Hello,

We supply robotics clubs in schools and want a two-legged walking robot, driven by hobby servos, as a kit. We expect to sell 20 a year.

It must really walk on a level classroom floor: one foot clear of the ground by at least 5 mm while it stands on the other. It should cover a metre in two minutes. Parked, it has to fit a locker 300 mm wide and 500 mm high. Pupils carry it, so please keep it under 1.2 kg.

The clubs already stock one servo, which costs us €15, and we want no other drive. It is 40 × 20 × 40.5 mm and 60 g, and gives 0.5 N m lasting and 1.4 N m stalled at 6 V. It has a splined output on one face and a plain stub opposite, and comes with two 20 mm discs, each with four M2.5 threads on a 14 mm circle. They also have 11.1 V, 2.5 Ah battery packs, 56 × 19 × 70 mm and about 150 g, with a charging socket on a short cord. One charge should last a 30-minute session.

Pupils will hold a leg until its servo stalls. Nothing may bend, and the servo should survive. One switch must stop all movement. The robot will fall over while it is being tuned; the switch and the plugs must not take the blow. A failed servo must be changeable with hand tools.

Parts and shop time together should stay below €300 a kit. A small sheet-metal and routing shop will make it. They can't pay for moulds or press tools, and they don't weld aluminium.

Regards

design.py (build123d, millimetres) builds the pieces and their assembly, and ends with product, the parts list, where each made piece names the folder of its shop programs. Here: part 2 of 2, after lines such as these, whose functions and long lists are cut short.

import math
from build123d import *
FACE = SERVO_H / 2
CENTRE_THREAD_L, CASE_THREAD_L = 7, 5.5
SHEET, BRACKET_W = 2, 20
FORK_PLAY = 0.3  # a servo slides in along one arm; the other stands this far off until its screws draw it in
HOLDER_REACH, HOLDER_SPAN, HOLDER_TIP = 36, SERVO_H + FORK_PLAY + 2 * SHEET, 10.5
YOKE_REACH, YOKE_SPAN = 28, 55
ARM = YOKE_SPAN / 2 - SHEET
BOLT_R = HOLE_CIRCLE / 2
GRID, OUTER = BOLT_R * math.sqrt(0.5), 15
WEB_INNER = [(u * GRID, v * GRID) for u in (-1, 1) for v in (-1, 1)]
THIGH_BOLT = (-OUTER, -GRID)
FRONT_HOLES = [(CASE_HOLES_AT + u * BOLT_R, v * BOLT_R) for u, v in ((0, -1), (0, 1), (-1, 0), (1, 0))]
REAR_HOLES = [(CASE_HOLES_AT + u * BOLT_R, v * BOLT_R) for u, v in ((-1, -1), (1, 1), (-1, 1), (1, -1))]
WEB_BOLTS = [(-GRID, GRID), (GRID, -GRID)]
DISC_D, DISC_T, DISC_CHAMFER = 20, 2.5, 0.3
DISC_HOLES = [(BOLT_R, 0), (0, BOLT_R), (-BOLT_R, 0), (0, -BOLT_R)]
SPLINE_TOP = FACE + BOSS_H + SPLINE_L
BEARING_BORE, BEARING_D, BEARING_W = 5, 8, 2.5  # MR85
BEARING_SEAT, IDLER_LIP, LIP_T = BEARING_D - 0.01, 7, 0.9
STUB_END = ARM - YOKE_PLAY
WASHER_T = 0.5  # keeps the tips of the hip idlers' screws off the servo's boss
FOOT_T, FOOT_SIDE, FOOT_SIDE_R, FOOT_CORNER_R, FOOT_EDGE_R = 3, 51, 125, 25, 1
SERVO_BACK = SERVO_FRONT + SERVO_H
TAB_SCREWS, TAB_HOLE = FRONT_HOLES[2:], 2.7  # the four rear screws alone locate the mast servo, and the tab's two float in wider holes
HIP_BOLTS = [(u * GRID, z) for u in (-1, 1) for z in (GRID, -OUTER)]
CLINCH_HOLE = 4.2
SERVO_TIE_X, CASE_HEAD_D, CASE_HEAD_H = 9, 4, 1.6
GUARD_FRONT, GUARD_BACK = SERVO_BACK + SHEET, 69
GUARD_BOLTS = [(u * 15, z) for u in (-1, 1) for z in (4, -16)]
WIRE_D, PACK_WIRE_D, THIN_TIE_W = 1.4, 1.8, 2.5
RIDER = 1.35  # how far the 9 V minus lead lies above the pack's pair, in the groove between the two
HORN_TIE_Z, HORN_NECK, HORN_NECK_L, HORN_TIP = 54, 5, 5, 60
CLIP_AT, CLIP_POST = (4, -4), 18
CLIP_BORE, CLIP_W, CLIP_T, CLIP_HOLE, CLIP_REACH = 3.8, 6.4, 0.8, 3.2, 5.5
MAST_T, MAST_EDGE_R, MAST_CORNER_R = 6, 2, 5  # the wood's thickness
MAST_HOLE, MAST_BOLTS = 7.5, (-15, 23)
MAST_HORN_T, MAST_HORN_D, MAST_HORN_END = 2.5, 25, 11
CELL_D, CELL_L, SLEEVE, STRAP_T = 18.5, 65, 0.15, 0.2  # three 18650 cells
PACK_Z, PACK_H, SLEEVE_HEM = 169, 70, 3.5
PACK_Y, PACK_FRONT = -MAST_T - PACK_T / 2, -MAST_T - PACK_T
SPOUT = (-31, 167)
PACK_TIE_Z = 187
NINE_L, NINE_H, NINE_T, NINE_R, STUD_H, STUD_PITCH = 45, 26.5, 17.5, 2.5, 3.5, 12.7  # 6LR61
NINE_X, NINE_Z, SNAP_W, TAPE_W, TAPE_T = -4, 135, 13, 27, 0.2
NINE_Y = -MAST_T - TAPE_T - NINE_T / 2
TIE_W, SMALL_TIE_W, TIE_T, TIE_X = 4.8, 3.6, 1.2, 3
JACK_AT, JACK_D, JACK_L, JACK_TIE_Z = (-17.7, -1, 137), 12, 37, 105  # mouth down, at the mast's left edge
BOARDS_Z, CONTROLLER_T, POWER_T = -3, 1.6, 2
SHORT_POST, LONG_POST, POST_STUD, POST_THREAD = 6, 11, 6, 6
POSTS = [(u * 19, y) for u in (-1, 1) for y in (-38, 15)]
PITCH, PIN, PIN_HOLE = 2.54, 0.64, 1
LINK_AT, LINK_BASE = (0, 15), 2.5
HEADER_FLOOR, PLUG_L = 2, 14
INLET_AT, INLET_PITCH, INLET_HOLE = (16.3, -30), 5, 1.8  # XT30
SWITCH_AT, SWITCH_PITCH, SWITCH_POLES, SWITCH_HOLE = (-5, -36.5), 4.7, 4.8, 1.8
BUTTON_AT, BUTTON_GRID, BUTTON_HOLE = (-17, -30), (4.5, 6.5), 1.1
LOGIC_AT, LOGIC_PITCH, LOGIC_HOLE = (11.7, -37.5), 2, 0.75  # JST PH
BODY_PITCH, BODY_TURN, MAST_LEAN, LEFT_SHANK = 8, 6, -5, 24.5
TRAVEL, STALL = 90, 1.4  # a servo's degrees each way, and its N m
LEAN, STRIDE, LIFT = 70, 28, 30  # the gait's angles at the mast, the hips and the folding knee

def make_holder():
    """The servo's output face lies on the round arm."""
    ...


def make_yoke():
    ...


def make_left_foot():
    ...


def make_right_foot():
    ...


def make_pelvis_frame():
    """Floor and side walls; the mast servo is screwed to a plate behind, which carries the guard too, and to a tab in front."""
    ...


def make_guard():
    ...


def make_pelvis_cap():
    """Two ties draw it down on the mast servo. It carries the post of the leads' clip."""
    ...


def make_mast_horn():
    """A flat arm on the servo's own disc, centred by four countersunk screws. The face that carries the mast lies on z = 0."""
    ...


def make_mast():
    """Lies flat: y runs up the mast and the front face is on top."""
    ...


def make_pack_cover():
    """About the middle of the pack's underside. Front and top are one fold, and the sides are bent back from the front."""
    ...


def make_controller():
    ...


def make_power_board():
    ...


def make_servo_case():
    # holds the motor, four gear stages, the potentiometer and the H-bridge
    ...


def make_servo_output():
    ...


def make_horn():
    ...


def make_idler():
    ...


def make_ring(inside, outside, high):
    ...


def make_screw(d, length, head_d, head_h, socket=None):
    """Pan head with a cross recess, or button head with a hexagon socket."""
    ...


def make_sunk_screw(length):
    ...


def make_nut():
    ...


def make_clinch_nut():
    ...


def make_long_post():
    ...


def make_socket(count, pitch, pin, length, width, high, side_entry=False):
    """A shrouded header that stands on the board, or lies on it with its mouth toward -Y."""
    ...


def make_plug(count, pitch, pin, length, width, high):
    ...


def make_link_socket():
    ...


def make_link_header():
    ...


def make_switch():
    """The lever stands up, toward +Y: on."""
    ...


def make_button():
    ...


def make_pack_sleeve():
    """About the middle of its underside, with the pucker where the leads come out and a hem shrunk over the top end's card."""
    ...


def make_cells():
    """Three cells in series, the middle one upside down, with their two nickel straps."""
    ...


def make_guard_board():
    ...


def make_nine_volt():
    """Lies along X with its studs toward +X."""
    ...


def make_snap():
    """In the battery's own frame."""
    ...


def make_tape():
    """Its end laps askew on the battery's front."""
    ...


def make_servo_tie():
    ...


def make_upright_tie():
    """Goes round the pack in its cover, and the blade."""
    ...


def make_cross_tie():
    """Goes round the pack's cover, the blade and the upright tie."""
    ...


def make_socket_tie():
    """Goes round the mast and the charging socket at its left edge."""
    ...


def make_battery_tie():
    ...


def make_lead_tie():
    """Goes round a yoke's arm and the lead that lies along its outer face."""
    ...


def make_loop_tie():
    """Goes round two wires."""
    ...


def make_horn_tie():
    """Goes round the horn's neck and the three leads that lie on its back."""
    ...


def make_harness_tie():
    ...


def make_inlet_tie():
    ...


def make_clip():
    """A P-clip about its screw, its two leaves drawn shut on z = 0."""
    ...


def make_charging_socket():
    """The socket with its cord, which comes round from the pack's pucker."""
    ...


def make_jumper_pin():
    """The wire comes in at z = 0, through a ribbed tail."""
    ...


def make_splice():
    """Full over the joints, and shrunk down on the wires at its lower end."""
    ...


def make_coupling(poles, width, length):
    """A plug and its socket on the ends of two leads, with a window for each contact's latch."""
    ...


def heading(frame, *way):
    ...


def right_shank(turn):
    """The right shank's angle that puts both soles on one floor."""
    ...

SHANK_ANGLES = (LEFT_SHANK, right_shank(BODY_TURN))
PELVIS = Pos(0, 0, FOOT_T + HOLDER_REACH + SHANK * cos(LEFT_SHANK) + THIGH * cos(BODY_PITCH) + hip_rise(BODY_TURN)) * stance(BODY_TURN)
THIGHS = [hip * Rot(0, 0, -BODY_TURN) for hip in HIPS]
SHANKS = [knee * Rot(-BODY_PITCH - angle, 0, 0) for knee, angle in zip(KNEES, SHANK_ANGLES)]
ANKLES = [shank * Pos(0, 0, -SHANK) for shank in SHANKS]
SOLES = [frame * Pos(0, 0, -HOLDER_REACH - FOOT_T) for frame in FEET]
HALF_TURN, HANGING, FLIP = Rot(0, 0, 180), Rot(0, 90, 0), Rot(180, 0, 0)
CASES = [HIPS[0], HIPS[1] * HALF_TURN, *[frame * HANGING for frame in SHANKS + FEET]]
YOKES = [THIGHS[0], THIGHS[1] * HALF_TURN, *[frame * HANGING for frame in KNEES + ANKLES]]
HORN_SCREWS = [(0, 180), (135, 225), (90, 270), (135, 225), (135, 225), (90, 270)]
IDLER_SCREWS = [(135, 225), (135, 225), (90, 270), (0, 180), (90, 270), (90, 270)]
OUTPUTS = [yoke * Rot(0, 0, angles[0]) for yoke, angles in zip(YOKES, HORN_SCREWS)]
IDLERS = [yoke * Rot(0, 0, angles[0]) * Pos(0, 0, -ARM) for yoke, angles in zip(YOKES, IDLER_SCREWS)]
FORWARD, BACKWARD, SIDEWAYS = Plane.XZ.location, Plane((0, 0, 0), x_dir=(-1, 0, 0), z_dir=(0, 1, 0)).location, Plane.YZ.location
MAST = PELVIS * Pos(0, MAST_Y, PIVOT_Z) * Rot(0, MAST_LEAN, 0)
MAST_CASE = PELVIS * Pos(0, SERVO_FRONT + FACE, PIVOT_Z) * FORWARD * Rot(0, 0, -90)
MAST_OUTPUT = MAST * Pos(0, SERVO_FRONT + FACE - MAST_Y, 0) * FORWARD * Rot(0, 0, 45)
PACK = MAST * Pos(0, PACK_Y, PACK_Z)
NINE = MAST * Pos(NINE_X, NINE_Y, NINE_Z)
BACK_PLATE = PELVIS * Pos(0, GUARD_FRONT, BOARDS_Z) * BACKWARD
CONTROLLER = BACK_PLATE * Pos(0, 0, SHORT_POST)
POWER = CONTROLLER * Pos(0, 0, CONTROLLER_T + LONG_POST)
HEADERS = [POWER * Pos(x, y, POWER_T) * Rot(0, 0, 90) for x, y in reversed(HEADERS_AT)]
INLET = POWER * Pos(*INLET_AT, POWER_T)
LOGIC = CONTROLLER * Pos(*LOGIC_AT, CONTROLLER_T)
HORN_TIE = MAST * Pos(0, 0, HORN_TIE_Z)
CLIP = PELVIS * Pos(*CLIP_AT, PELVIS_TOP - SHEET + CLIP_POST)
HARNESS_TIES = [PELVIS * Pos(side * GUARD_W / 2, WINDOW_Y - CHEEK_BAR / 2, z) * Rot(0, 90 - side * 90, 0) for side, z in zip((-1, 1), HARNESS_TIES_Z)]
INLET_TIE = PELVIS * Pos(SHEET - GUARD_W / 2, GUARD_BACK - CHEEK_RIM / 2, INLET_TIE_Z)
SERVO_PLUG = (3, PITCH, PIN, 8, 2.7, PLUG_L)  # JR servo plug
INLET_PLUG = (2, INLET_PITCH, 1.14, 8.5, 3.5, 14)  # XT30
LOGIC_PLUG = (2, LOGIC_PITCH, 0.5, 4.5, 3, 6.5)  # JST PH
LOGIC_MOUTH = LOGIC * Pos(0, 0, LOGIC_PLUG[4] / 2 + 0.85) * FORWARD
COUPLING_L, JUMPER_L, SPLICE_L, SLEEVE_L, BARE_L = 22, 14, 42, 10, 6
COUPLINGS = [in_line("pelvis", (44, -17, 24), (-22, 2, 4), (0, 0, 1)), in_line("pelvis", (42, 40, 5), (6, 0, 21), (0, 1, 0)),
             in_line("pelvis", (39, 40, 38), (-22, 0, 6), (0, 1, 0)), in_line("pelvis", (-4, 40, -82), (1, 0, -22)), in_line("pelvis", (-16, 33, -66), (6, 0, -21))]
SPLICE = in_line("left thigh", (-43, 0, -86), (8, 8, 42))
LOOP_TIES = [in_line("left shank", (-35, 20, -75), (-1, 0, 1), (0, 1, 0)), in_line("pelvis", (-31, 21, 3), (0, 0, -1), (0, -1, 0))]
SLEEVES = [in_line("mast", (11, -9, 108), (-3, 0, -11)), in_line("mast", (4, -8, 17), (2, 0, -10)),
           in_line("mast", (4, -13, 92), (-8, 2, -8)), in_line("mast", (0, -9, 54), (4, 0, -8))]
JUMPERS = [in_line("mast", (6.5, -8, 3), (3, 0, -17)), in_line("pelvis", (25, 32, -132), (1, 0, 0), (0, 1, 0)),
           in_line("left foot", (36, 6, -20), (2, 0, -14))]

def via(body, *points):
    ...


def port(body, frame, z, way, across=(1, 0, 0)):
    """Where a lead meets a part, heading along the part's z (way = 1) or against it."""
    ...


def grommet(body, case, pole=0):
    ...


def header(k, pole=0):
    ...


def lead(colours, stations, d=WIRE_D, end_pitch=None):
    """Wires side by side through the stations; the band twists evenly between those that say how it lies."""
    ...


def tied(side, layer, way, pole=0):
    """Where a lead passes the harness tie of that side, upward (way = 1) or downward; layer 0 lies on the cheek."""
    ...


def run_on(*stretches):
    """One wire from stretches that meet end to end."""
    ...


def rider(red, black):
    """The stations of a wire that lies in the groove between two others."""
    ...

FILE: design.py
def harness():
    servo, extension, pack = ("#5a2f22", "#d8301e", "#f07a28"), ("black", "#d8301e", "white"), ("#d8301e", "black")
    on_yoke = port("left shank", ANKLES[0] * Pos(-YOKE_SPAN / 2 - 0.75, 6, 0), OUTER, 1, (0, 1, 0))
    logic = [port("pelvis", LOGIC_MOUTH * Pos(k * LOGIC_PITCH / 2, 0, 0), HEADER_FLOOR + LOGIC_PLUG[5], -1) for k in (-1, 1)]
    spout = [port("mast", MAST * Pos(0, PACK_Y + y, SPOUT[1] + z) * Rot(0, -90, 0), -SPOUT[0], 1) for y, z in ((-2, -0.2), (2.8, 2))]
    snap = [port("mast", NINE * Pos(NINE_L / 2 + STUD_H + 0.3, 0, z) * BACKWARD, SNAP_W / 2, 1) for z in (0.8, -0.8)]
    hip_loop = [(81, 1, -3), (79, -7, 4), (76, -15, -3), (78, -9, -16), (80, 4, -20), (73, 14, -17), (60, 17, -10)]
    by_guard = [port("pelvis", LOOP_TIES[1] * Pos(-way * WIRE_D / 2, 0, 0), 0, way) for way in (1, -1)]
    bare_pin = port("mast", SLEEVES[3], SLEEVE_L + BARE_L, 1)
    on_horn = [port("mast", HORN_TIE * Pos(0, MAST_HORN_T + PACK_WIRE_D / 2, 0), z, -1) for z in (HORN_NECK_L / 2, -THIN_TIE_W / 2)]
    in_clip = [port("pelvis", CLIP * Pos(-CLIP_REACH, 0, CLIP_T + CLIP_BORE / 2 - RIDER / 3) * Rot(-90, 0, 0), way * CLIP_W / 2, 1) for way in (-1, 1)]
    on_rim = port("pelvis", INLET_TIE * Pos(PACK_WIRE_D / 2, 0, 0), 0, -1, (0, -1, 0))
    # from the horn's tie to the clip the loop is 73 long, of which the gait asks 58 and the mast's whole travel 66
    loop = lead(pack, on_horn[0] + on_horn[1] + via("mast", (-8, 8, 33)) + via("pelvis", (-3, -27, 26), (5, -21, 27)) + in_clip[0] + in_clip[1], PACK_WIRE_D)
    feed = lead(pack, in_clip[1] + via("pelvis", (-6, 17, 36), (-16, 44, 27), (-20, 62, 7)) + on_rim + via("pelvis", (-21, 64, -27))
                + port("pelvis", INLET, HEADER_FLOOR + INLET_PLUG[5], -1), PACK_WIRE_D, INLET_PITCH)
    tied_at, riding = [[(*wire["through"][0], None)] for wire in loop], rider(*loop)
    return [
        # left ankle: ground and 6 V through both ties and the splice, the pulse straight up behind the shank
        *lead(servo[:2], grommet("left foot", CASES[4], -0.5) + via("left shank", (-20, -12, -44), (-21, 13, -47), (-25, 14, -61), (-28, 18, -76))
              + port("left shank", LOOP_TIES[0], 0, 1) + via("left shank", (-38, 17, -68), (-31, 8, -60)) + on_yoke + port("left thigh", SPLICE, 0, 1)),
        *lead(servo[:2], port("left thigh", SPLICE, SPLICE_L, 1) + via("left thigh", (-30, 13, -29), (-31, 18, -3), (-19, 32, 7))
              + via("pelvis", (-69, 13, 19), (-44, 37, 2), (-34, 55, -30), (-32, 44, -42), (-30, 35, -35)) + tied(0, 1, 1, 0.5)
              + via("pelvis", (-30, 37, -17), (-25, 45, -11), (-20, 58, -9), (-17, 59, -3)) + header(0, -0.5), end_pitch=PITCH),
        *lead(servo[2:], grommet("left foot", CASES[4], 1) + via("left shank", (-17, -6, -42), (-19, 12, -41), (-16, 20, -36), (-10, 32, -23))
              + via("left thigh", (24, -1, -80)) + via("pelvis", (-26, 30, -75), (-29, 25, -43)) + tied(0, 1, 1, -1)
              + via("pelvis", (-31, 36, -13), (-28, 47, -8), (-23, 56, -6), (-17, 59, 1)) + header(0, 1)),
        # left knee and left hip, with extension leads that hang under the pelvis
        *lead(servo, grommet("left shank", CASES[2]) + via("left thigh", (-11, 18, -39), (-3, 23, -39), (12, 14, -42))
              + via("pelvis", (-31, 40, -55), (-14, 42, -60)) + port("pelvis", COUPLINGS[3], 0, 1)),
        *lead(extension, port("pelvis", COUPLINGS[3], COUPLING_L, 1) + via("pelvis", (-1, 35, -117), (-9, 39, -123), (-17, 42, -114))
              + via("pelvis", (-20, 37, -76), (-29, 29, -48)) + tied(0, 2, 1) + via("pelvis", (-33, 38, -16), (-32, 42, -13), (-20, 63, -7), (-12, 63, -2)) + header(1), end_pitch=PITCH),
        *lead(servo, grommet("pelvis", CASES[0]) + via("pelvis", *[(-x, y, z) for x, y, z in hip_loop])
              + via("pelvis", (-46, 13, -5), (-34, 23, -32), (-26, 18, -54)) + port("pelvis", COUPLINGS[4], 0, 1)),
        *lead(extension, port("pelvis", COUPLINGS[4], COUPLING_L, 1) + via("pelvis", (-2, 28, -113), (-13, 34, -122), (-20, 36, -109), (-21, 30, -90))
              + via("pelvis", (-30, 23, -46)) + tied(0, 3, 1) + via("pelvis", (-34, 31, -15), (-32, 53, -13), (-20, 61, -11), (-8, 64, -3)) + header(2), end_pitch=PITCH),
        # mast, looped in front of the right hip
        *lead(servo, grommet("pelvis", MAST_CASE) + via("pelvis", (6, 4, 32), (21, -3, 36), (34, -8, 31), (44, -12, 26), (48, -14, 15), (45, -14, 0))
              + via("pelvis", (43, -15, -12), (50, -16, -20), (58, -16, -13), (59, -16, 1), (54, -17, 16)) + port("pelvis", COUPLINGS[0], 0, 1)),
        *lead(servo, port("pelvis", COUPLINGS[0], COUPLING_L, 1) + via("pelvis", (17, -13, 34), (24, -8, 44), (28, 2, 50), (25, 15, 42), (32, 25, 20))
              + tied(1, 3, -1) + via("pelvis", (34, 40, -12), (33, 53, -14), (19, 62, -12), (3, 64, -4)) + header(3), end_pitch=PITCH),
        # right hip
        *lead(servo, grommet("pelvis", CASES[1]) + via("pelvis", *hip_loop) + via("pelvis", (48, 20, -12), (42, 34, -8)) + port("pelvis", COUPLINGS[1], 0, 1)),
        *lead(extension, port("pelvis", COUPLINGS[1], COUPLING_L, 1) + via("pelvis", (43, 29, 38), (30, 26, 31), (30, 37, 11))
              + tied(1, 2, -1) + via("pelvis", (31, 36, -13), (29, 52, -14), (19, 60, -11), (8, 63, -4)) + header(4), end_pitch=PITCH),
        # right knee
        *lead(servo, grommet("right shank", CASES[3]) + via("right thigh", (-7, 18, -39), (-8, 23, -40), (-15, 29, -41))
              + via("pelvis", (35, 31, -27), (41, 49, -3), (44, 52, 20), (46, 44, 33)) + port("pelvis", COUPLINGS[2], 0, 1)),
        *lead(extension, port("pelvis", COUPLINGS[2], COUPLING_L, 1) + via("pelvis", (10, 34, 42), (14, 28, 34), (29, 19, 20))
              + tied(1, 1, -1) + via("pelvis", (29, 35, -11), (28, 49, -12), (22, 58, -9), (13, 61, -4)) + header(5), end_pitch=PITCH),
        # right ankle, with its slack in a loop above the guard
        *lead(servo, grommet("right foot", CASES[5]) + via("right shank", (-11, -3, -43), (-11, 13, -41), (-14, 21, -29), (-25, 13, -13))
              + via("right thigh", (-6, 23, -55)) + via("pelvis", (32, 26, -41), (38, 53, -24), (38, 59, 6), (35, 58, 29))
              + via("pelvis", (27, 49, 35), (33, 36, 27)) + tied(1, 0, -1) + via("pelvis", (28, 40, -8), (25, 46, -10), (25, 54, -8), (19, 59, -3)) + header(6), end_pitch=PITCH),
        # pack to the power board: the two bow out beside the mast, in front of the hip's sweep, and run on together from the horn's tie
        run_on(*lead(pack[:1], spout[0] + via("mast", (-40, -14, 163), (-49, -11, 146), (-50, -7, 120), (-40, -4, 96), (-28, -2, 80), (-15, 1, 70), (-5, 4, 64)) + tied_at[0], PACK_WIRE_D), loop[0], feed[0]),
        run_on(*lead(pack[1:], spout[1] + via("mast", (-39, -10, 163), (-35, -6, 142), (-33, -4, 122), (-28, -2, 99), (-22, -1, 87), (-14, 1, 77), (-2, 4, 67)) + tied_at[1], PACK_WIRE_D), loop[1], feed[1]),
        # 9 V plus, down the mast and under the pelvis
        *lead(["#d8301e"], snap[0] + via("mast", (20, -1, 131), (14, -2, 121), (12, -7, 114)) + port("mast", SLEEVES[0], 0, 1)),
        *lead(["#2b3a8f"], port("mast", SLEEVES[0], SLEEVE_L, 1) + via("mast", (8, -8, 81), (10, -8, 62), (6, -8, 39), (4.5, -9, 25)) + port("mast", SLEEVES[1], 0, 1)),
        *lead(["light grey"], port("mast", SLEEVES[1], SLEEVE_L, 1) + port("mast", JUMPERS[0], 0, 1), 0.7),
        *lead(["black"], port("mast", JUMPERS[0], JUMPER_L, 1) + via("pelvis", (0, -33, -44), (-9, -18, -44), (-22, 8, -34), (-30, 16, -19), (-30, 24, -18))
              + tied(0, 0, -1, -1) + via("pelvis", (-29, 25, -48), (-17, 20, -58), (-12, 24, -58)) + logic[0]),
        # 9 V minus, round the mast's edge and along the pack's pair
        *lead(["black"], snap[1] + via("mast", (21, -3, 128), (16, -6, 120), (8, -12, 117), (3, -13, 106), (6, -13, 98)) + port("mast", SLEEVES[2], 0, 1)),
        *lead(["#f07a28"], port("mast", SLEEVES[2], SLEEVE_L, 1) + via("mast", (-9, -10, 74), (-4, -9, 61)) + port("mast", SLEEVES[3], 0, 1)),
        *lead(["light grey"], port("mast", SLEEVES[3], SLEEVE_L, 1) + bare_pin, 0.7),
        *lead(["black"], bare_pin + via("mast", (13, -8, 36), (18, -1, 39), (15, 2, 55), (9, 5, 65), (2, 6, 63)) + riding
              + via("pelvis", (-9, 11, 40), (-27, 18, 24)) + by_guard[0] + tied(0, 0, -1) + via("pelvis", (-29, 32, -47), (-21, 30, -56), (-16, 27, -55)) + logic[1]),
        *lead(["black"], [(*logic[1][0][:2], -logic[1][0][2], None)] + via("pelvis", (-16, 27, -55), (-23, 30, -55), (-28, 31, -47)) + tied(0, 0, 1, 1) + via("pelvis", (-30, 24, -11))
              + by_guard[1] + via("pelvis", (-28, 17, 21), (-22, 4, 25), (-22, -23, 24), (-21, -27, 7))
              + via("pelvis", (-19, -28, -28), (-15, -12, -58), (-3, 12, -96), (13, 28, -126)) + port("pelvis", JUMPERS[1], 0, 1)),
        *lead(["black"], port("left thigh", SPLICE * Pos(0, 1.3, 0), 0, -1) + via("left shank", (-40, 17, -44), (-28, 28, -62))
              + via("left foot", (0, 26, -2), (24, 19, 0), (34, 8, -9)) + port("left foot", JUMPERS[2], 0, 1), 0.9),
    ]


def copies(piece, *numbers):
    return [f"{piece}-{n}" for n in numbers]


def pair(piece, n, each=2):
    """The copies that belong to the nth of a row of like joints."""
    return copies(piece, *range(each * (n - 1) + 1, each * n + 1))


def idler_screws(n):
    return pair("Hip idler screw", n) if n < 3 else pair("Disc screw", n + 4)


def servo_side(n):
    """What is fast to the case of leg servo n."""
    return [f"Servo case-{n}", f"Holder-{n}", f"Bearing inner ring-{n}", f"Centre screw-{n + 6}", *pair("Case screw", n), *pair("Case screw", n + 6)]


def yoke_side(n):
    """What turns with the output of leg servo n."""
    return [f"Servo output-{n}", f"Horn-{n}", f"Idler-{n}", f"Bearing outer ring-{n}", f"Yoke-{n}", f"Centre screw-{n}", *pair("Disc screw", n), *idler_screws(n)]


def put(names, frame, way, travel):
    return {"put": [names] if isinstance(names, str) else names, "from": heading(frame, *way), "travel": travel}


def first(*names):
    return {"put": list(names)}


def tied_on(*names):
    return {"put": list(names), "in_place": "tied"}


UP, DOWN, OUT, IN, AHEAD, BEHIND = (0, 0, 1), (0, 0, -1), (1, 0, 0), (-1, 0, 0), (0, -1, 0), (0, 1, 0)
SHANK_BOLTS = (pair("Long bolt", 1), pair("Short bolt", 2))


def fit_servo(n):
    case = CASES[n - 1]
    return [put([f"Servo case-{n}", f"Servo output-{n}"], case, IN, 25),
            put(pair("Case screw", n), case, UP, 8), put(pair("Case screw", n + 6), case, DOWN, 8),
            put(f"Horn-{n}", case, UP, 6),
            {"group": f"idler {n}", "steps": [first(f"Idler-{n}"), put([f"Bearing outer ring-{n}", f"Bearing inner ring-{n}"], case, UP, 5)]},
            put(f"@idler {n}", case, DOWN, 6)]


def fit_yoke(n):
    yoke = YOKES[n - 1]
    return [put(pair("Disc screw", n), yoke, UP, 8), put(idler_screws(n), yoke, DOWN, 10),
            put(f"Centre screw-{n}", yoke, UP, 10), put(f"Centre screw-{n + 6}", yoke, DOWN, 12)]


def fit_hip(side):
    n, case, thigh = side + 1, CASES[side], THIGHS[side]
    return [put(f"Holder-{n}", case, IN, 10), put(pair("Pelvis screw", n, 4), case, IN, 12), *fit_servo(n),
            {"group": f"thigh {n}", "steps": [first(f"Yoke-{n}"), put(f"Yoke-{n + 2}", thigh, DOWN, 10), put(f"Short bolt-{n}", thigh, DOWN, 10), put(f"Nut-{n}", thigh, UP, 5)]},
            put(f"@thigh {n}", YOKES[side], IN, 25), put(pair("Washer", n), thigh, DOWN, 3), *fit_yoke(n)]


def fit_lower_leg(side):
    n, shank, sole = side + 1, SHANKS[side], SOLES[side]
    return [{"group": f"foot {n}", "steps": [first(("Left foot-1", "Right foot-1")[side]), put(f"Holder-{n + 4}", sole, UP, 10), put(pair("Foot screw", n), sole, DOWN, 10),
                                            put(pair("Nut", n + 3), sole, UP, 5), *fit_servo(n + 4)]},
            {"group": f"lower leg {n}", "steps": [first(f"Holder-{n + 2}"), put(f"Yoke-{n + 4}", shank, DOWN, 10), put(SHANK_BOLTS[side], shank, UP, 15),
                                                 put(pair("Nut", n + 1), shank, DOWN, 10),
                                                 *fit_servo(n + 2), put(f"@foot {n}", shank, DOWN, 25), *fit_yoke(n + 4)]},
            put(f"@lower leg {n}", THIGHS[side], DOWN, 25), *fit_yoke(n + 2)]


if __name__ == "__main__":
    servo_case, servo_output, holder, yoke, horn, idler = make_servo_case(), make_servo_output(), make_holder(), make_yoke(), make_horn(), make_idler()
    inner_ring, outer_ring = make_ring(BEARING_BORE, 6.2, BEARING_W), make_ring(6.3, BEARING_D, BEARING_W)
    case_screw, centre_screw = make_screw(2, 6, CASE_HEAD_D, CASE_HEAD_H), make_screw(3, 6, 5.7, 1.65, socket=2)
    screw_5, screw_6, screw_8, screw_12 = (make_screw(2.5, length, 5, 2.1) for length in (5, 6, 8, 12))
    washer = make_ring(2.7, 6, WASHER_T)
    horn_screw, foot_screw, mast_bolt = (make_sunk_screw(length) for length in (5, 8, 12))
    nut, clinch_nut = make_nut(), make_clinch_nut()
    short_post, long_post, servo_header, servo_plug = make_ring(2.5, CLINCH_HOLE, SHORT_POST), make_long_post(), make_socket(*SERVO_PLUG[:5], 8.5), make_plug(*SERVO_PLUG)
    servo_tie, loop_tie, harness_tie = make_servo_tie(), make_loop_tie(), make_harness_tie()
    coupling, jumper_pin, jumper = make_coupling(3, 8, COUPLING_L), make_jumper_pin(), make_coupling(1, 2.7, JUMPER_L)
    OUTER_FACE, WEB_FACE, SEATED = YOKE_SPAN / 2, HOLDER_REACH - SHEET, Pos(0, 0, HEADER_FLOOR)
    UNDER_HIPS = [place * Rot(0, 0, a) * Pos(BOLT_R, 0, -OUTER_FACE - SHEET) * FLIP for place, angles in zip(YOKES[:2], IDLER_SCREWS) for a in angles]
    CELL_Z = PACK_H - 1.1 - CELL_L

    assembly = Compound(children=[
        PELVIS * make_pelvis_frame(),  # Pelvis frame-1
        PELVIS * make_pelvis_cap(),  # Pelvis cap-1
        PELVIS * make_guard(),  # Guard-1
        SOLES[0] * make_left_foot(),  # Left foot-1
        SOLES[1] * make_right_foot(),  # Right foot-1
        *[place * holder for place in CASES],  # Holder
        *[place * yoke for place in YOKES],  # Yoke
        *[place * servo_case for place in [*CASES, MAST_CASE]],  # Servo case
        *[place * servo_output for place in [*OUTPUTS, MAST_OUTPUT]],  # Servo output
        *[place * Pos(0, 0, ARM) * FLIP * horn for place in [*OUTPUTS, MAST_OUTPUT]],  # Horn
        *[place * idler for place in IDLERS],  # Idler
        *[place * Pos(0, 0, LIP_T) * outer_ring for place in IDLERS],  # Bearing outer ring
        *[place * Pos(0, 0, LIP_T - ARM) * inner_ring for place in CASES],  # Bearing inner ring
        *[place * Pos(0, 0, ARM) * centre_screw for place in OUTPUTS],  # Centre screw
        *[place * Pos(0, 0, -STUB_END) * FLIP * centre_screw for place in CASES],  # Centre screw
        *[place * Pos(x, y, FACE + SHEET) * case_screw for place in CASES for x, y in FRONT_HOLES[:2]],  # Case screw
        *[place * Pos(x, y, -FACE - FORK_PLAY - SHEET) * FLIP * case_screw for place in CASES for x, y in REAR_HOLES[:2]],  # Case screw
        *[MAST_CASE * Pos(x, y, FACE + FORK_PLAY + SHEET) * case_screw for x, y in TAB_SCREWS],  # Case screw
        *[MAST_CASE * Pos(x, y, -FACE - SHEET) * FLIP * case_screw for x, y in REAR_HOLES],  # Case screw
        *[place * Rot(0, 0, a) * Pos(BOLT_R, 0, OUTER_FACE) * screw_5 for place, angles in zip(YOKES, HORN_SCREWS) for a in angles],  # Disc screw
        *[place * Rot(0, 0, a) * Pos(BOLT_R, 0, -OUTER_FACE) * FLIP * screw_5 for place, angles in zip(YOKES[2:], IDLER_SCREWS[2:]) for a in angles],  # Disc screw
        *[place * washer for place in UNDER_HIPS],  # Washer
        *[place * Pos(0, 0, WASHER_T) * screw_8 for place in UNDER_HIPS],  # Hip idler screw
        *[place * Pos(*THIGH_BOLT, -OUTER_FACE - SHEET) * FLIP * screw_8 for place in YOKES[:2]],  # Short bolt
        *[SHANKS[1] * Pos(x, y, -WEB_FACE) * screw_8 for x, y in WEB_BOLTS],  # Short bolt
        *[PELVIS * Pos(x, GUARD_FRONT + SHEET, z) * BACKWARD * screw_8 for x, z in GUARD_BOLTS],  # Short bolt
        *[SHANKS[0] * Pos(x, y, -WEB_FACE) * screw_12 for x, y in WEB_BOLTS],  # Long bolt
        *[place * Pos(x, y, 0) * FLIP * foot_screw for place in SOLES for x, y in WEB_BOLTS],  # Foot screw
        *[place * Pos(*THIGH_BOLT, -ARM) * nut for place in YOKES[:2]],  # Nut
        *[place * Pos(x, y, -HOLDER_REACH - SHEET) * FLIP * nut for place in SHANKS for x, y in WEB_BOLTS],  # Nut
        *[place * Pos(x, y, FOOT_T + SHEET) * nut for place in SOLES for x, y in WEB_BOLTS],  # Nut
        *[MAST * FORWARD * Pos(0, z, MAST_T) * nut for z in MAST_BOLTS],  # Nut
        *[PELVIS * Pos(x, SERVO_BACK, z) * FORWARD * nut for x, z in GUARD_BOLTS],  # Nut
        *[place * Pos(WEB_FACE, y, z) * Rot(0, -90, 0) * screw_6 for place in CASES[:2] for y, z in HIP_BOLTS],  # Pelvis screw
        *[place * Pos(HOLDER_REACH + SHEET, y, z) * Rot(0, 90, 0) * clinch_nut for place in CASES[:2] for y, z in HIP_BOLTS],  # Clinch nut
        *[PELVIS * Pos(side * SERVO_TIE_X, 0, 0) * SIDEWAYS * servo_tie for side in (-1, 1)],  # Servo tie
        MAST * FORWARD * make_mast(),  # Mast-1
        MAST * BACKWARD * make_mast_horn(),  # Mast horn-1
        *[MAST * BACKWARD * Pos(0, z, MAST_HORN_T) * mast_bolt for z in MAST_BOLTS],  # Mast bolt
        *[MAST * FORWARD * Pos(x, y, 0) * horn_screw for x, y in WEB_INNER],  # Horn screw
        MAST_OUTPUT * Pos(0, 0, ARM) * centre_screw,  # Mast screw-1
        PACK * make_pack_sleeve(),  # Pack sleeve-1
        PACK * Pos(0, 0, CELL_Z) * make_cells(),  # Pack cells-1
        PACK * Pos(0, 0, CELL_Z - 1.2) * make_guard_board(),  # Pack protection board-1
        MAST * Pos(TIE_X, 0, 0) * SIDEWAYS * make_upright_tie(),  # Upright tie-1
        MAST * Pos(0, 0, PACK_TIE_Z) * make_cross_tie(),  # Cross tie-1
        PACK * make_pack_cover(),  # Pack cover-1
        MAST * make_charging_socket(),  # Charging socket-1
        MAST * Pos(0, 0, JACK_TIE_Z) * make_socket_tie(),  # Socket tie-1
        NINE * make_nine_volt(),  # Logic battery-1
        NINE * make_snap(),  # Battery snap-1
        MAST * Pos(0, NINE_Y, NINE_Z) * make_tape(),  # Tape-1
        MAST * Pos(TIE_X, 0, NINE_Z) * SIDEWAYS * make_battery_tie(),  # Battery tie-1
        YOKES[4] * Pos(-OUTER, 0, 0) * SIDEWAYS * make_lead_tie(),  # Lead tie-1
        *[place * loop_tie for place in LOOP_TIES],  # Loop tie
        HORN_TIE * make_horn_tie(),  # Horn tie-1
        CLIP * Pos(0, 0, -CLIP_POST) * make_ring(2.5, CLINCH_HOLE, CLIP_POST),  # Clip post-1
        CLIP * make_clip(),  # Lead clip-1
        CLIP * Pos(0, 0, 2 * CLIP_T) * screw_6,  # Clip screw-1
        *[place * harness_tie for place in HARNESS_TIES],  # Harness tie
        INLET_TIE * make_inlet_tie(),  # Inlet tie-1
        *[BACK_PLATE * Pos(x, y, 0) * short_post for x, y in POSTS],  # Short post
        *[CONTROLLER * Pos(x, y, CONTROLLER_T) * long_post for x, y in POSTS],  # Long post
        *[POWER * Pos(x, y, POWER_T) * screw_6 for x, y in POSTS],  # Board screw
        CONTROLLER * make_controller(),  # Controller-1
        CONTROLLER * Pos(*LINK_AT, CONTROLLER_T) * make_link_socket(),  # Link socket-1
        LOGIC * make_socket(*LOGIC_PLUG[:5], 6, side_entry=True),  # Logic inlet-1
        LOGIC_MOUTH * SEATED * make_plug(*LOGIC_PLUG),  # Logic plug-1
        POWER * make_power_board(),  # Power board-1
        POWER * Pos(*LINK_AT, 0) * make_link_header(),  # Link header-1
        POWER * Pos(*SWITCH_AT, POWER_T) * make_switch(),  # Main switch-1
        POWER * Pos(*BUTTON_AT, POWER_T) * make_button(),  # Start button-1
        INLET * make_socket(*INLET_PLUG[:5], 10),  # Pack inlet-1
        INLET * SEATED * make_plug(*INLET_PLUG),  # Pack plug-1
        *[place * servo_header for place in HEADERS],  # Servo header
        *[place * SEATED * servo_plug for place in HEADERS],  # Servo plug
        *[place * coupling for place in COUPLINGS],  # Extension plug
        *[place * jumper_pin for place in SLEEVES],  # Jumper pin
        *[place * jumper for place in JUMPERS],  # Jumper socket
        SPLICE * make_splice(),  # Splice-1
    ])

    SERVO = "RDS3115MG double-shaft servo, 6 V, 1.4 N m, 180 degrees, metal gears, ball bearings, potentiometer"
    BEARING = "ball bearing MR85ZZ 5x8x2.5"
    PACK_NAME = "lithium-ion pack 3S 11.1 V 2.5 Ah of 20 A cells, with 20 A protection board, thermistor and a 5.5 x 2.1 barrel socket on a lead"
    SEVEN, FOUR = range(1, 8), range(1, 5)
    PACK_COPIES = ["Pack sleeve-1", "Pack cells-1", "Pack protection board-1", "Charging socket-1"]
    SILVER, BLACK_METAL, BLACK = "aluminium", "blackened steel", "black plastic"
    TIE = {"finish": "#e4e6e0 plastic", "material": "PA6"}
    JOINTS = ["left hip", "right hip", "left knee", "right knee", "left ankle", "right ankle"]
    LINKS = [("pelvis", "left thigh"), ("pelvis", "right thigh"), ("left thigh", "left shank"), ("right thigh", "right shank"),
             ("left shank", "left foot"), ("right shank", "right foot")]
    # Each servo's travel lies evenly about the straight leg and the upright mast. The gait turns both hips together, so that the feet stay parallel.
    DRAWN_AT = [-BODY_TURN, -BODY_TURN, *[-BODY_PITCH - a for a in SHANK_ANGLES], *SHANK_ANGLES]

    def tapped(d, pitch, start, end, male=False):
        return {"male": male, "d": d, "pitch": pitch, "from": start, "to": end}

    DISC = {"finish": SILVER, "material": "aluminium 6061-T6", "threads": [tapped(2.5, 0.45, [x, y, 0], [x, y, DISC_T]) for x, y in DISC_HOLES]}

    def step(seconds, mast, turn, lifted=None):
        """A pose of the gait, with the pelvis at turn. The soles lie in one plane, or the lifted one is level above it."""
        left = LIFT if lifted == "left" else 0
        right = LIFT if lifted == "right" else round(right_shank(turn) - SHANK_ANGLES[1], 1)
        return {"move": {"mast": mast - MAST_LEAN, "left hip": BODY_TURN - turn, "right hip": BODY_TURN - turn,
                         "left knee": -left, "left ankle": left, "right knee": -right, "right ankle": right}, "seconds": seconds}

    product = {
        "name": "StriderBot servo biped",
        "yearly": 20,
        "pieces": {
            "Pelvis frame": {"folder": "pelvis_frame", "material": "aluminium 5052-H32", "finish": "#1a1a1c anodised"},
            "Pelvis cap": {"folder": "pelvis_cap", "material": "aluminium 5052-H32", "finish": "#1a1a1c anodised"},
            "Guard": {"folder": "guard", "material": "aluminium 5052-H32", "finish": "#1a1a1c anodised"},
            "Left foot": {"folder": "left_foot", "material": "ABS", "finish": BLACK},
            "Right foot": {"folder": "right_foot", "material": "ABS", "finish": BLACK},
            "Holder": {"folder": "holder", "material": "aluminium 5052-H32", "finish": SILVER},
            "Yoke": {"folder": "yoke", "material": "aluminium 5052-H32", "finish": SILVER},
            "Mast": {"folder": "mast", "material": "beech", "finish": "#b4652c varnished wood"},
            "Mast horn": {"folder": "mast_horn", "material": "aluminium 5052-H32", "finish": "#a02820 anodised aluminium"},
            "Pack cover": {"folder": "pack_cover", "material": "aluminium 5052-H32", "finish": "#1a1a1c anodised"},
            "Controller": {"folder": "controller", "material": "FR4", "finish": "green plastic"},
            "Power board": {"folder": "power_board", "material": "FR4", "finish": "green plastic"},
            "Servo case": {"bought": SERVO, "finish": BLACK, "material": "PA6-GF30", "grams": 54, "threads": [
                tapped(3, 0.5, [0, 0, -STUB_END], [0, 0, CENTRE_THREAD_L - STUB_END]),
                *[tapped(2, 0.4, [x, y, FACE], [x, y, FACE - CASE_THREAD_L]) for x, y in FRONT_HOLES],
                *[tapped(2, 0.4, [x, y, -FACE], [x, y, CASE_THREAD_L - FACE]) for x, y in REAR_HOLES]]},
            "Servo output": {"bought": SERVO, "finish": "steel", "material": "steel C45", "grams": 6, "threads": [
                tapped(3, 0.5, [0, 0, SPLINE_TOP], [0, 0, SPLINE_TOP - CENTRE_THREAD_L])]},
            # Both discs come in the servo's box
            "Horn": {"bought": "25T horn disc 20 mm for RDS3115MG, 4 x M2.5 on 14", "grams": 2.1, **DISC},
            "Idler": {"bought": "idler disc 20 mm for RDS3115MG, 4 x M2.5 on 14", "grams": 1.8, **DISC},
            "Bearing outer ring": {"bought": BEARING, "finish": "steel", "material": "bearing steel 100Cr6", "grams": 0.25},
            "Bearing inner ring": {"bought": BEARING, "finish": "steel", "material": "bearing steel 100Cr6", "grams": 0.15},
            # Every screw and nut takes a removable thread locker that is safe on plastics
            "Centre screw": {"bought": "ISO7380 M3x6", "finish": BLACK_METAL},
            "Mast screw": {"bought": "ISO7380 M3x6", "finish": BLACK_METAL},
            "Case screw": {"bought": "ISO7045 M2x6", "finish": "zinc steel"},
            "Disc screw": {"bought": "ISO7045 M2.5x5", "finish": BLACK_METAL},
            "Short bolt": {"bought": "ISO7045 M2.5x8", "finish": BLACK_METAL},
            "Board screw": {"bought": "ISO7045 M2.5x6", "finish": BLACK_METAL},
            "Clip screw": {"bought": "ISO7045 M2.5x6", "finish": BLACK_METAL},
            "Hip idler screw": {"bought": "ISO7045 M2.5x8", "finish": BLACK_METAL},
            "Pelvis screw": {"bought": "ISO7045 M2.5x6", "finish": BLACK_METAL},
            "Long bolt": {"bought": "ISO7045 M2.5x12", "finish": BLACK_METAL},
            "Foot screw": {"bought": "ISO10642 M2.5x8", "finish": BLACK_METAL},
            "Horn screw": {"bought": "ISO10642 M2.5x5", "finish": BLACK_METAL},
            "Mast bolt": {"bought": "ISO10642 M2.5x12", "finish": BLACK_METAL},
            "Nut": {"bought": "ISO4032 M2.5", "finish": BLACK_METAL},
            "Washer": {"bought": "ISO7089 M2.5", "finish": BLACK_METAL},
            "Clinch nut": {"bought": "CLINCH M2.5", "finish": BLACK_METAL},
            "Short post": {"bought": "STANDOFF M2.5x6", "finish": "zinc steel"},
            "Clip post": {"bought": f"STANDOFF M2.5x{CLIP_POST}", "finish": "zinc steel"},
            "Lead clip": {"bought": "nylon P-clip for a 3.2 bundle, 6.4 wide, hole 3.2", "finish": BLACK, "material": "PA6", "grams": 0.2},
            "Long post": {"bought": "hexagon spacer M2.5 x 11, male-female", "finish": "brass", "material": "brass C360", "grams": 1.6, "threads": [
                tapped(2.5, 0.45, [0, 0, 0], [0, 0, -POST_STUD], True), tapped(2.5, 0.45, [0, 0, LONG_POST], [0, 0, LONG_POST - POST_THREAD])]},
            "Pack sleeve": {"bought": PACK_NAME, "finish": "#1442b4 plastic", "material": "PVC", "grams": 6},
            "Pack cells": {"bought": PACK_NAME, "finish": "steel", "material": "steel DC01", "grams": 136},
            "Pack protection board": {"bought": PACK_NAME, "finish": "green plastic", "material": "FR4", "grams": 4},
            "Charging socket": {"bought": PACK_NAME, "finish": BLACK, "material": "PVC", "grams": 8},
            "Logic battery": {"bought": "alkaline battery 6LR61 9 V", "finish": "#b8a828 paint", "material": "steel DC01", "grams": 46},
            "Battery snap": {"bought": "snap clip for a 9 V battery", "finish": BLACK, "material": "PVC", "grams": 2},
            "Tape": {"bought": "cloth tape 27 wide", "finish": "#8e8e92 plastic", "material": "fabric", "grams": 0.5},
            "Servo tie": {"bought": "cable tie 4.8 x 250", "grams": 1.3, **TIE},
            "Upright tie": {"bought": "cable tie 4.8 x 250", "grams": 1.4, **TIE},
            "Cross tie": {"bought": "cable tie 4.8 x 200", "grams": 1.1, **TIE},
            "Battery tie": {"bought": "releasable cable tie 3.6 x 150", "grams": 0.6, **TIE},
            "Lead tie": {"bought": "cable tie 2.5 x 100", "grams": 0.3, **TIE},
            "Loop tie": {"bought": "cable tie 2.5 x 100", "grams": 0.2, **TIE},
            "Horn tie": {"bought": "cable tie 2.5 x 100", "grams": 0.2, **TIE},
            "Harness tie": {"bought": "cable tie 2.5 x 100", "grams": 0.2, **TIE},
            "Inlet tie": {"bought": "cable tie 2.5 x 100", "grams": 0.2, **TIE},
            "Socket tie": {"bought": "cable tie 2.5 x 150", "grams": 0.3, **TIE},
            "Link socket": {"bought": "socket strip 2 x 12, 2.54 pitch", "finish": BLACK, "material": "PBT-GF30", "grams": 2},
            "Link header": {"bought": "pin strip 2 x 12, 2.54 pitch", "finish": BLACK, "material": "PBT-GF30", "grams": 1.4},
            "Logic inlet": {"bought": "JST PH header, 2 poles, side entry, 2 A", "finish": "white plastic", "material": "PA6", "grams": 0.2},
            "Logic plug": {"bought": "JST PH plug, 2 poles, 2 A", "finish": "white plastic", "material": "PA6", "grams": 0.2},
            "Pack inlet": {"bought": "XT30 header, 2 poles, 15 A, 30 A peak", "finish": "yellow plastic", "material": "PA6", "grams": 0.8},
            "Pack plug": {"bought": "XT30 plug, 2 poles, 15 A, 30 A peak", "finish": "yellow plastic", "material": "PA6", "grams": 1},
            "Main switch": {"bought": "two-pole toggle switch for boards, gold over silver contacts, 5 A 28 V DC", "finish": "steel", "material": "brass C260", "grams": 6},
            "Start button": {"bought": "tactile push button 6 x 6 x 13, 1.6 N, 50 mA 12 V", "finish": BLACK, "material": "PA6", "grams": 0.4},
            "Servo header": {"bought": "shrouded servo header, 3 poles, 2.54 pitch, 3 A", "finish": BLACK, "material": "PBT-GF30", "grams": 0.4},
            "Servo plug": {"bought": "JR servo plug, 3 poles, 3 A", "finish": BLACK, "material": "PA6", "grams": 0.5},
            "Extension plug": {"bought": "JR servo plug and socket of an extension lead, 3 A", "finish": BLACK, "material": "PA6", "grams": 1.2},
            "Jumper pin": {"bought": "jumper wire's pin plug", "finish": BLACK, "material": "PVC", "grams": 0.1},
            "Jumper socket": {"bought": "jumper wire's socket plug", "finish": BLACK, "material": "PA6", "grams": 0.2},
            "Splice": {"bought": "heat-shrink splice sleeve 6.5 x 42", "finish": "black rubber", "material": "PVC", "grams": 1},
        },
        "bodies": {
            "pelvis": ["Pelvis frame-1", "Pelvis cap-1", "Servo case-7", *servo_side(1), *servo_side(2)],
            "left thigh": [*yoke_side(1), *yoke_side(3), "Short bolt-1", "Nut-1", *pair("Washer", 1), "Splice-1"],
            "right thigh": [*yoke_side(2), *yoke_side(4), "Short bolt-2", "Nut-2", *pair("Washer", 2)],
            "left shank": [*servo_side(3), *yoke_side(5), *SHANK_BOLTS[0], *pair("Nut", 2), "Lead tie-1", "Loop tie-1"],
            "right shank": [*servo_side(4), *yoke_side(6), *SHANK_BOLTS[1], *pair("Nut", 3)],
            "left foot": [*servo_side(5), "Left foot-1", *pair("Foot screw", 1), *pair("Nut", 4), "Jumper socket-3"],
            "right foot": [*servo_side(6), "Right foot-1", *pair("Foot screw", 2), *pair("Nut", 5)],
            "mast": ["Mast-1", "Mast horn-1", "Horn-7", "Servo output-7", "Mast screw-1", *pair("Horn screw", 1, 4), *pair("Mast bolt", 1), *pair("Nut", 6), *PACK_COPIES, "Upright tie-1", "Cross tie-1",
                     "Pack cover-1", "Socket tie-1", "Logic battery-1", "Battery snap-1", "Tape-1", "Battery tie-1", "Horn tie-1", *copies("Jumper pin", *FOUR), "Jumper socket-1"],
        },
        "joins": [
            *[[f"Clinch nut-{n}", "Pelvis frame-1", "press"] for n in range(1, 9)],
            *[[f"Short post-{n}", "Guard-1", "press"] for n in FOUR],
            ["Clip post-1", "Pelvis cap-1", "press"],
            *[[f"Bearing outer ring-{n}", f"Idler-{n}", "press"] for n in range(1, 7)],
            *[[f"Servo tie-{n}", held, "tie"] for n in (1, 2) for held in ("Pelvis frame-1", "Pelvis cap-1")],
            *[[tie, held, "tie"] for tie in ("Upright tie-1", "Cross tie-1") for held in ("Mast-1", "Pack cover-1")],
            ["Upright tie-1", "Pack sleeve-1", "tie"], *[["Socket tie-1", held, "tie"] for held in ("Mast-1", "Charging socket-1")],
            ["Battery tie-1", "Mast-1", "tie"], ["Battery tie-1", "Tape-1", "tie"], ["Lead tie-1", "Yoke-5", "tie"],
            ["Horn tie-1", "Mast horn-1", "tie"], *[[tie, "Guard-1", "tie"] for tie in (*pair("Harness tie", 1), "Inlet tie-1")],
            ["Tape-1", "Logic battery-1", "glue"],  # adhesive tape on the battery alone, which comes out once its tie is opened
            ["Battery snap-1", "Logic battery-1", "clamp"],  # two sprung press studs
            ["Charging socket-1", "Pack sleeve-1", "glue"],  # the cord is potted where it leaves the sleeve
            *[[part, "Controller-1", "solder"] for part in ("Link socket-1", "Logic inlet-1")],
            *[[part, "Power board-1", "solder"] for part in ("Link header-1", "Main switch-1", "Start button-1", "Pack inlet-1", *copies("Servo header", *SEVEN))],
            # plugs are held by their sprung contacts and come out by hand
            *[[f"Servo plug-{n}", f"Servo header-{n}", "press"] for n in SEVEN],
            ["Pack plug-1", "Pack inlet-1", "press"], ["Logic plug-1", "Logic inlet-1", "press"],
        ],
        "joints": [
            {"name": "mast", "type": "hinge", "on": "pelvis", "moves": "mast", "at": MAST.position, "axis": heading(PELVIS, *BEHIND), "range": [-TRAVEL - MAST_LEAN, TRAVEL - MAST_LEAN]},
            *[{"name": name, "type": "hinge", "on": on, "moves": moves, "at": case.position, "axis": heading(case, *UP), "range": [round(-TRAVEL - drawn, 1), round(TRAVEL - drawn, 1)]}
              for name, (on, moves), case, drawn in zip(JOINTS, LINKS, CASES, DRAWN_AT)],
        ],
        # Peak is the servo's stall torque and rated about a third of it. The gait asks 0.47 N m at the mast, 0.33 at a knee or ankle and 0.1 at a hip.
        "drives": [{"joint": name, "by": [f"Servo case-{n}", f"Servo output-{n}"], "rated": 0.5, "peak": STALL, "speed": 350, "brake": False} for n, name in zip(SEVEN, [*JOINTS, "mast"])],
        "balances": True,
        # Pack, 11.1 V, good for 20 A: red and black AWG 18 leads, XT30 inlet, 15 A fuse, two MOSFETs, converters. It gives 4.2 A at rated torque and 12.5 A at the peak from a low pack (9.3 V).
        # Three servo rails, 6 V, 8 A, each from a TPS51396A converter of its own: left leg, mast, right leg. A servo draws about 1 A at its rated torque and 2.5 A stalled: 7.5 A with a whole leg stalled.
        # Each of the seven headers has a three-wire lead (ground, 6 V, pulse; 3 A) to one servo, a 33 milliohm shunt in its return, and a resettable fuse that guards the lead against a short only.
        # Headers from left to right: left ankle, left knee, left hip, mast, right hip, right knee, right ankle.
        # Each servo holds its own motor, H-bridge and potentiometer. There are no brakes or fans.
        # Logic, 9 V, 25 mA: snap, jumpers, logic inlet, 0.1 A resettable fuse, main switch, diode, 5 V regulator, ATmega4808, buzzer. Eight analogue inputs read the pack's level and the seven shunts.
        # The main switch is the stop, and is flicked down for off: one pole turns the MOSFETs off and so cuts all drives, the other cuts the logic.
        # The controller's own transistor lies in series with the first pole, so it can cut all drives too, and they are off while it is in reset.
        # Switched on, it waits for the start button, powers the rails and reads the pack; above 10.8 V it stands the joints up one by one after 3 s and begins the gait.
        # Low pack, averaged over a stride: it beeps from 10.8 V and parks at 10.5 V, as it does when its own supply sinks. The converters stop only at 8.2 V, 1 V under the deepest sag at that level.
        # To park, it sets the lifted foot down, stands the mast upright, straightens the legs and leans back 6 degrees, which leaves under 0.02 N m at any joint; it holds there and beeps.
        # Stall: over 1.8 A in one servo for 0.5 s, it stops the gait, backs that joint off and parks. Still over 1.3 A after 2 s more, or over 3.5 A at any time, it drops all pulses and cuts the drives.
        # The sense line falls if a rail fails or a header's fuse opens; it then cuts the drives likewise and waits for the button again.
        # The link strip carries seven pulses, seven shunt voltages, the pack's level, the sense and hold lines, the button, the common ground and the 9 V to the switch and back.
        # Charging, 12.6 V, 1 A: barrel socket and black cord to the pack's protection board.
        "cables": harness(),
        "order": [
            first("Pelvis frame-1"),
            put(pair("Clinch nut", 1, 4), PELVIS, OUT, 5), put(pair("Clinch nut", 2, 4), PELVIS, IN, 5),
            {"group": "guard", "steps": [first("Guard-1"), put(copies("Short post", *FOUR), POWER, DOWN, 8)]},
            put("@guard", POWER, UP, 10),
            put(pair("Short bolt", 2, 4), POWER, UP, 10), put(pair("Nut", 4, 4), POWER, DOWN, 6),
            *fit_hip(0), *fit_hip(1), *fit_lower_leg(0), *fit_lower_leg(1),
            put(["Servo case-7", "Servo output-7"], PELVIS, UP, 50),
            put(copies("Case screw", 27, 28, 29, 30), PELVIS, BEHIND, 8), put(pair("Case screw", 13), PELVIS, AHEAD, 8),
            {"group": "cap", "steps": [first("Pelvis cap-1"), put("Clip post-1", PELVIS, DOWN, 16)]},
            put("@cap", PELVIS, UP, 20),
            tied_on(*pair("Servo tie", 1)),
            {"group": "controller", "steps": [first("Controller-1"), put(["Link socket-1", "Logic inlet-1"], POWER, UP, 6)]},
            put("@controller", POWER, UP, 50),
            put(copies("Long post", *FOUR), POWER, UP, 10),
            put("Logic plug-1", LOGIC_MOUTH, UP, 8),
            {"group": "power", "steps": [first("Power board-1"), put("Link header-1", POWER, DOWN, 6),
                                         put(["Main switch-1", "Start button-1", "Pack inlet-1", *copies("Servo header", *SEVEN)], POWER, UP, 6)]},
            put("@power", POWER, UP, 40),
            put(copies("Board screw", *FOUR), POWER, UP, 10),
            {"group": "mast", "steps": [
                first("Mast horn-1"), put("Horn-7", MAST, BEHIND, 5), put(pair("Horn screw", 1, 4), MAST, AHEAD, 8),
                put("Mast-1", MAST, AHEAD, 5), put(pair("Mast bolt", 1), MAST, BEHIND, 15), put(pair("Nut", 6), MAST, AHEAD, 5),
                put(PACK_COPIES, MAST, AHEAD, 10), put("Pack cover-1", MAST, AHEAD, 25),
                tied_on("Upright tie-1"), tied_on("Cross tie-1"), tied_on("Socket tie-1"),
                {"group": "logic battery", "steps": [first("Logic battery-1"), {"put": ["Tape-1"], "in_place": "wound"}]},
                put("@logic battery", MAST, AHEAD, 10), tied_on("Battery tie-1"), put("Battery snap-1", MAST, OUT, 6)]},
            put("@mast", MAST, AHEAD, 10),
            put("Mast screw-1", MAST, AHEAD, 16),
            put(["Pack plug-1", *copies("Servo plug", *SEVEN)], POWER, UP, 12),
            put([*copies("Jumper pin", *FOUR), *copies("Jumper socket", 1, 2), "Extension plug-1"], MAST, AHEAD, 20),
            put([*copies("Extension plug", 2, 3, 4, 5), "Jumper socket-3", "Splice-1"], PELVIS, BEHIND, 20),
            put("Lead clip-1", PELVIS, UP, 10), put("Clip screw-1", PELVIS, UP, 8),
            tied_on("Lead tie-1", *pair("Loop tie", 1), "Horn tie-1", *pair("Harness tie", 1), "Inlet tie-1"),
        ],
        "show": [step(0.9, -LEAN, BODY_TURN), step(0.4, -LEAN, BODY_TURN, "right"), step(0.7, -LEAN, -STRIDE, "right"), step(0.3, -LEAN, -STRIDE), step(1.5, LEAN, -STRIDE),
                 step(0.4, LEAN, -STRIDE, "left"), step(0.7, LEAN, BODY_TURN, "left"), step(0.4, LEAN, BODY_TURN), step(1, MAST_LEAN, BODY_TURN)],
        "spec": {"grams": 1090, "volts": 11.1, "loads": [{"joint": name, "newton_metres": STALL} for name in [*JOINTS, "mast"]]},
    }
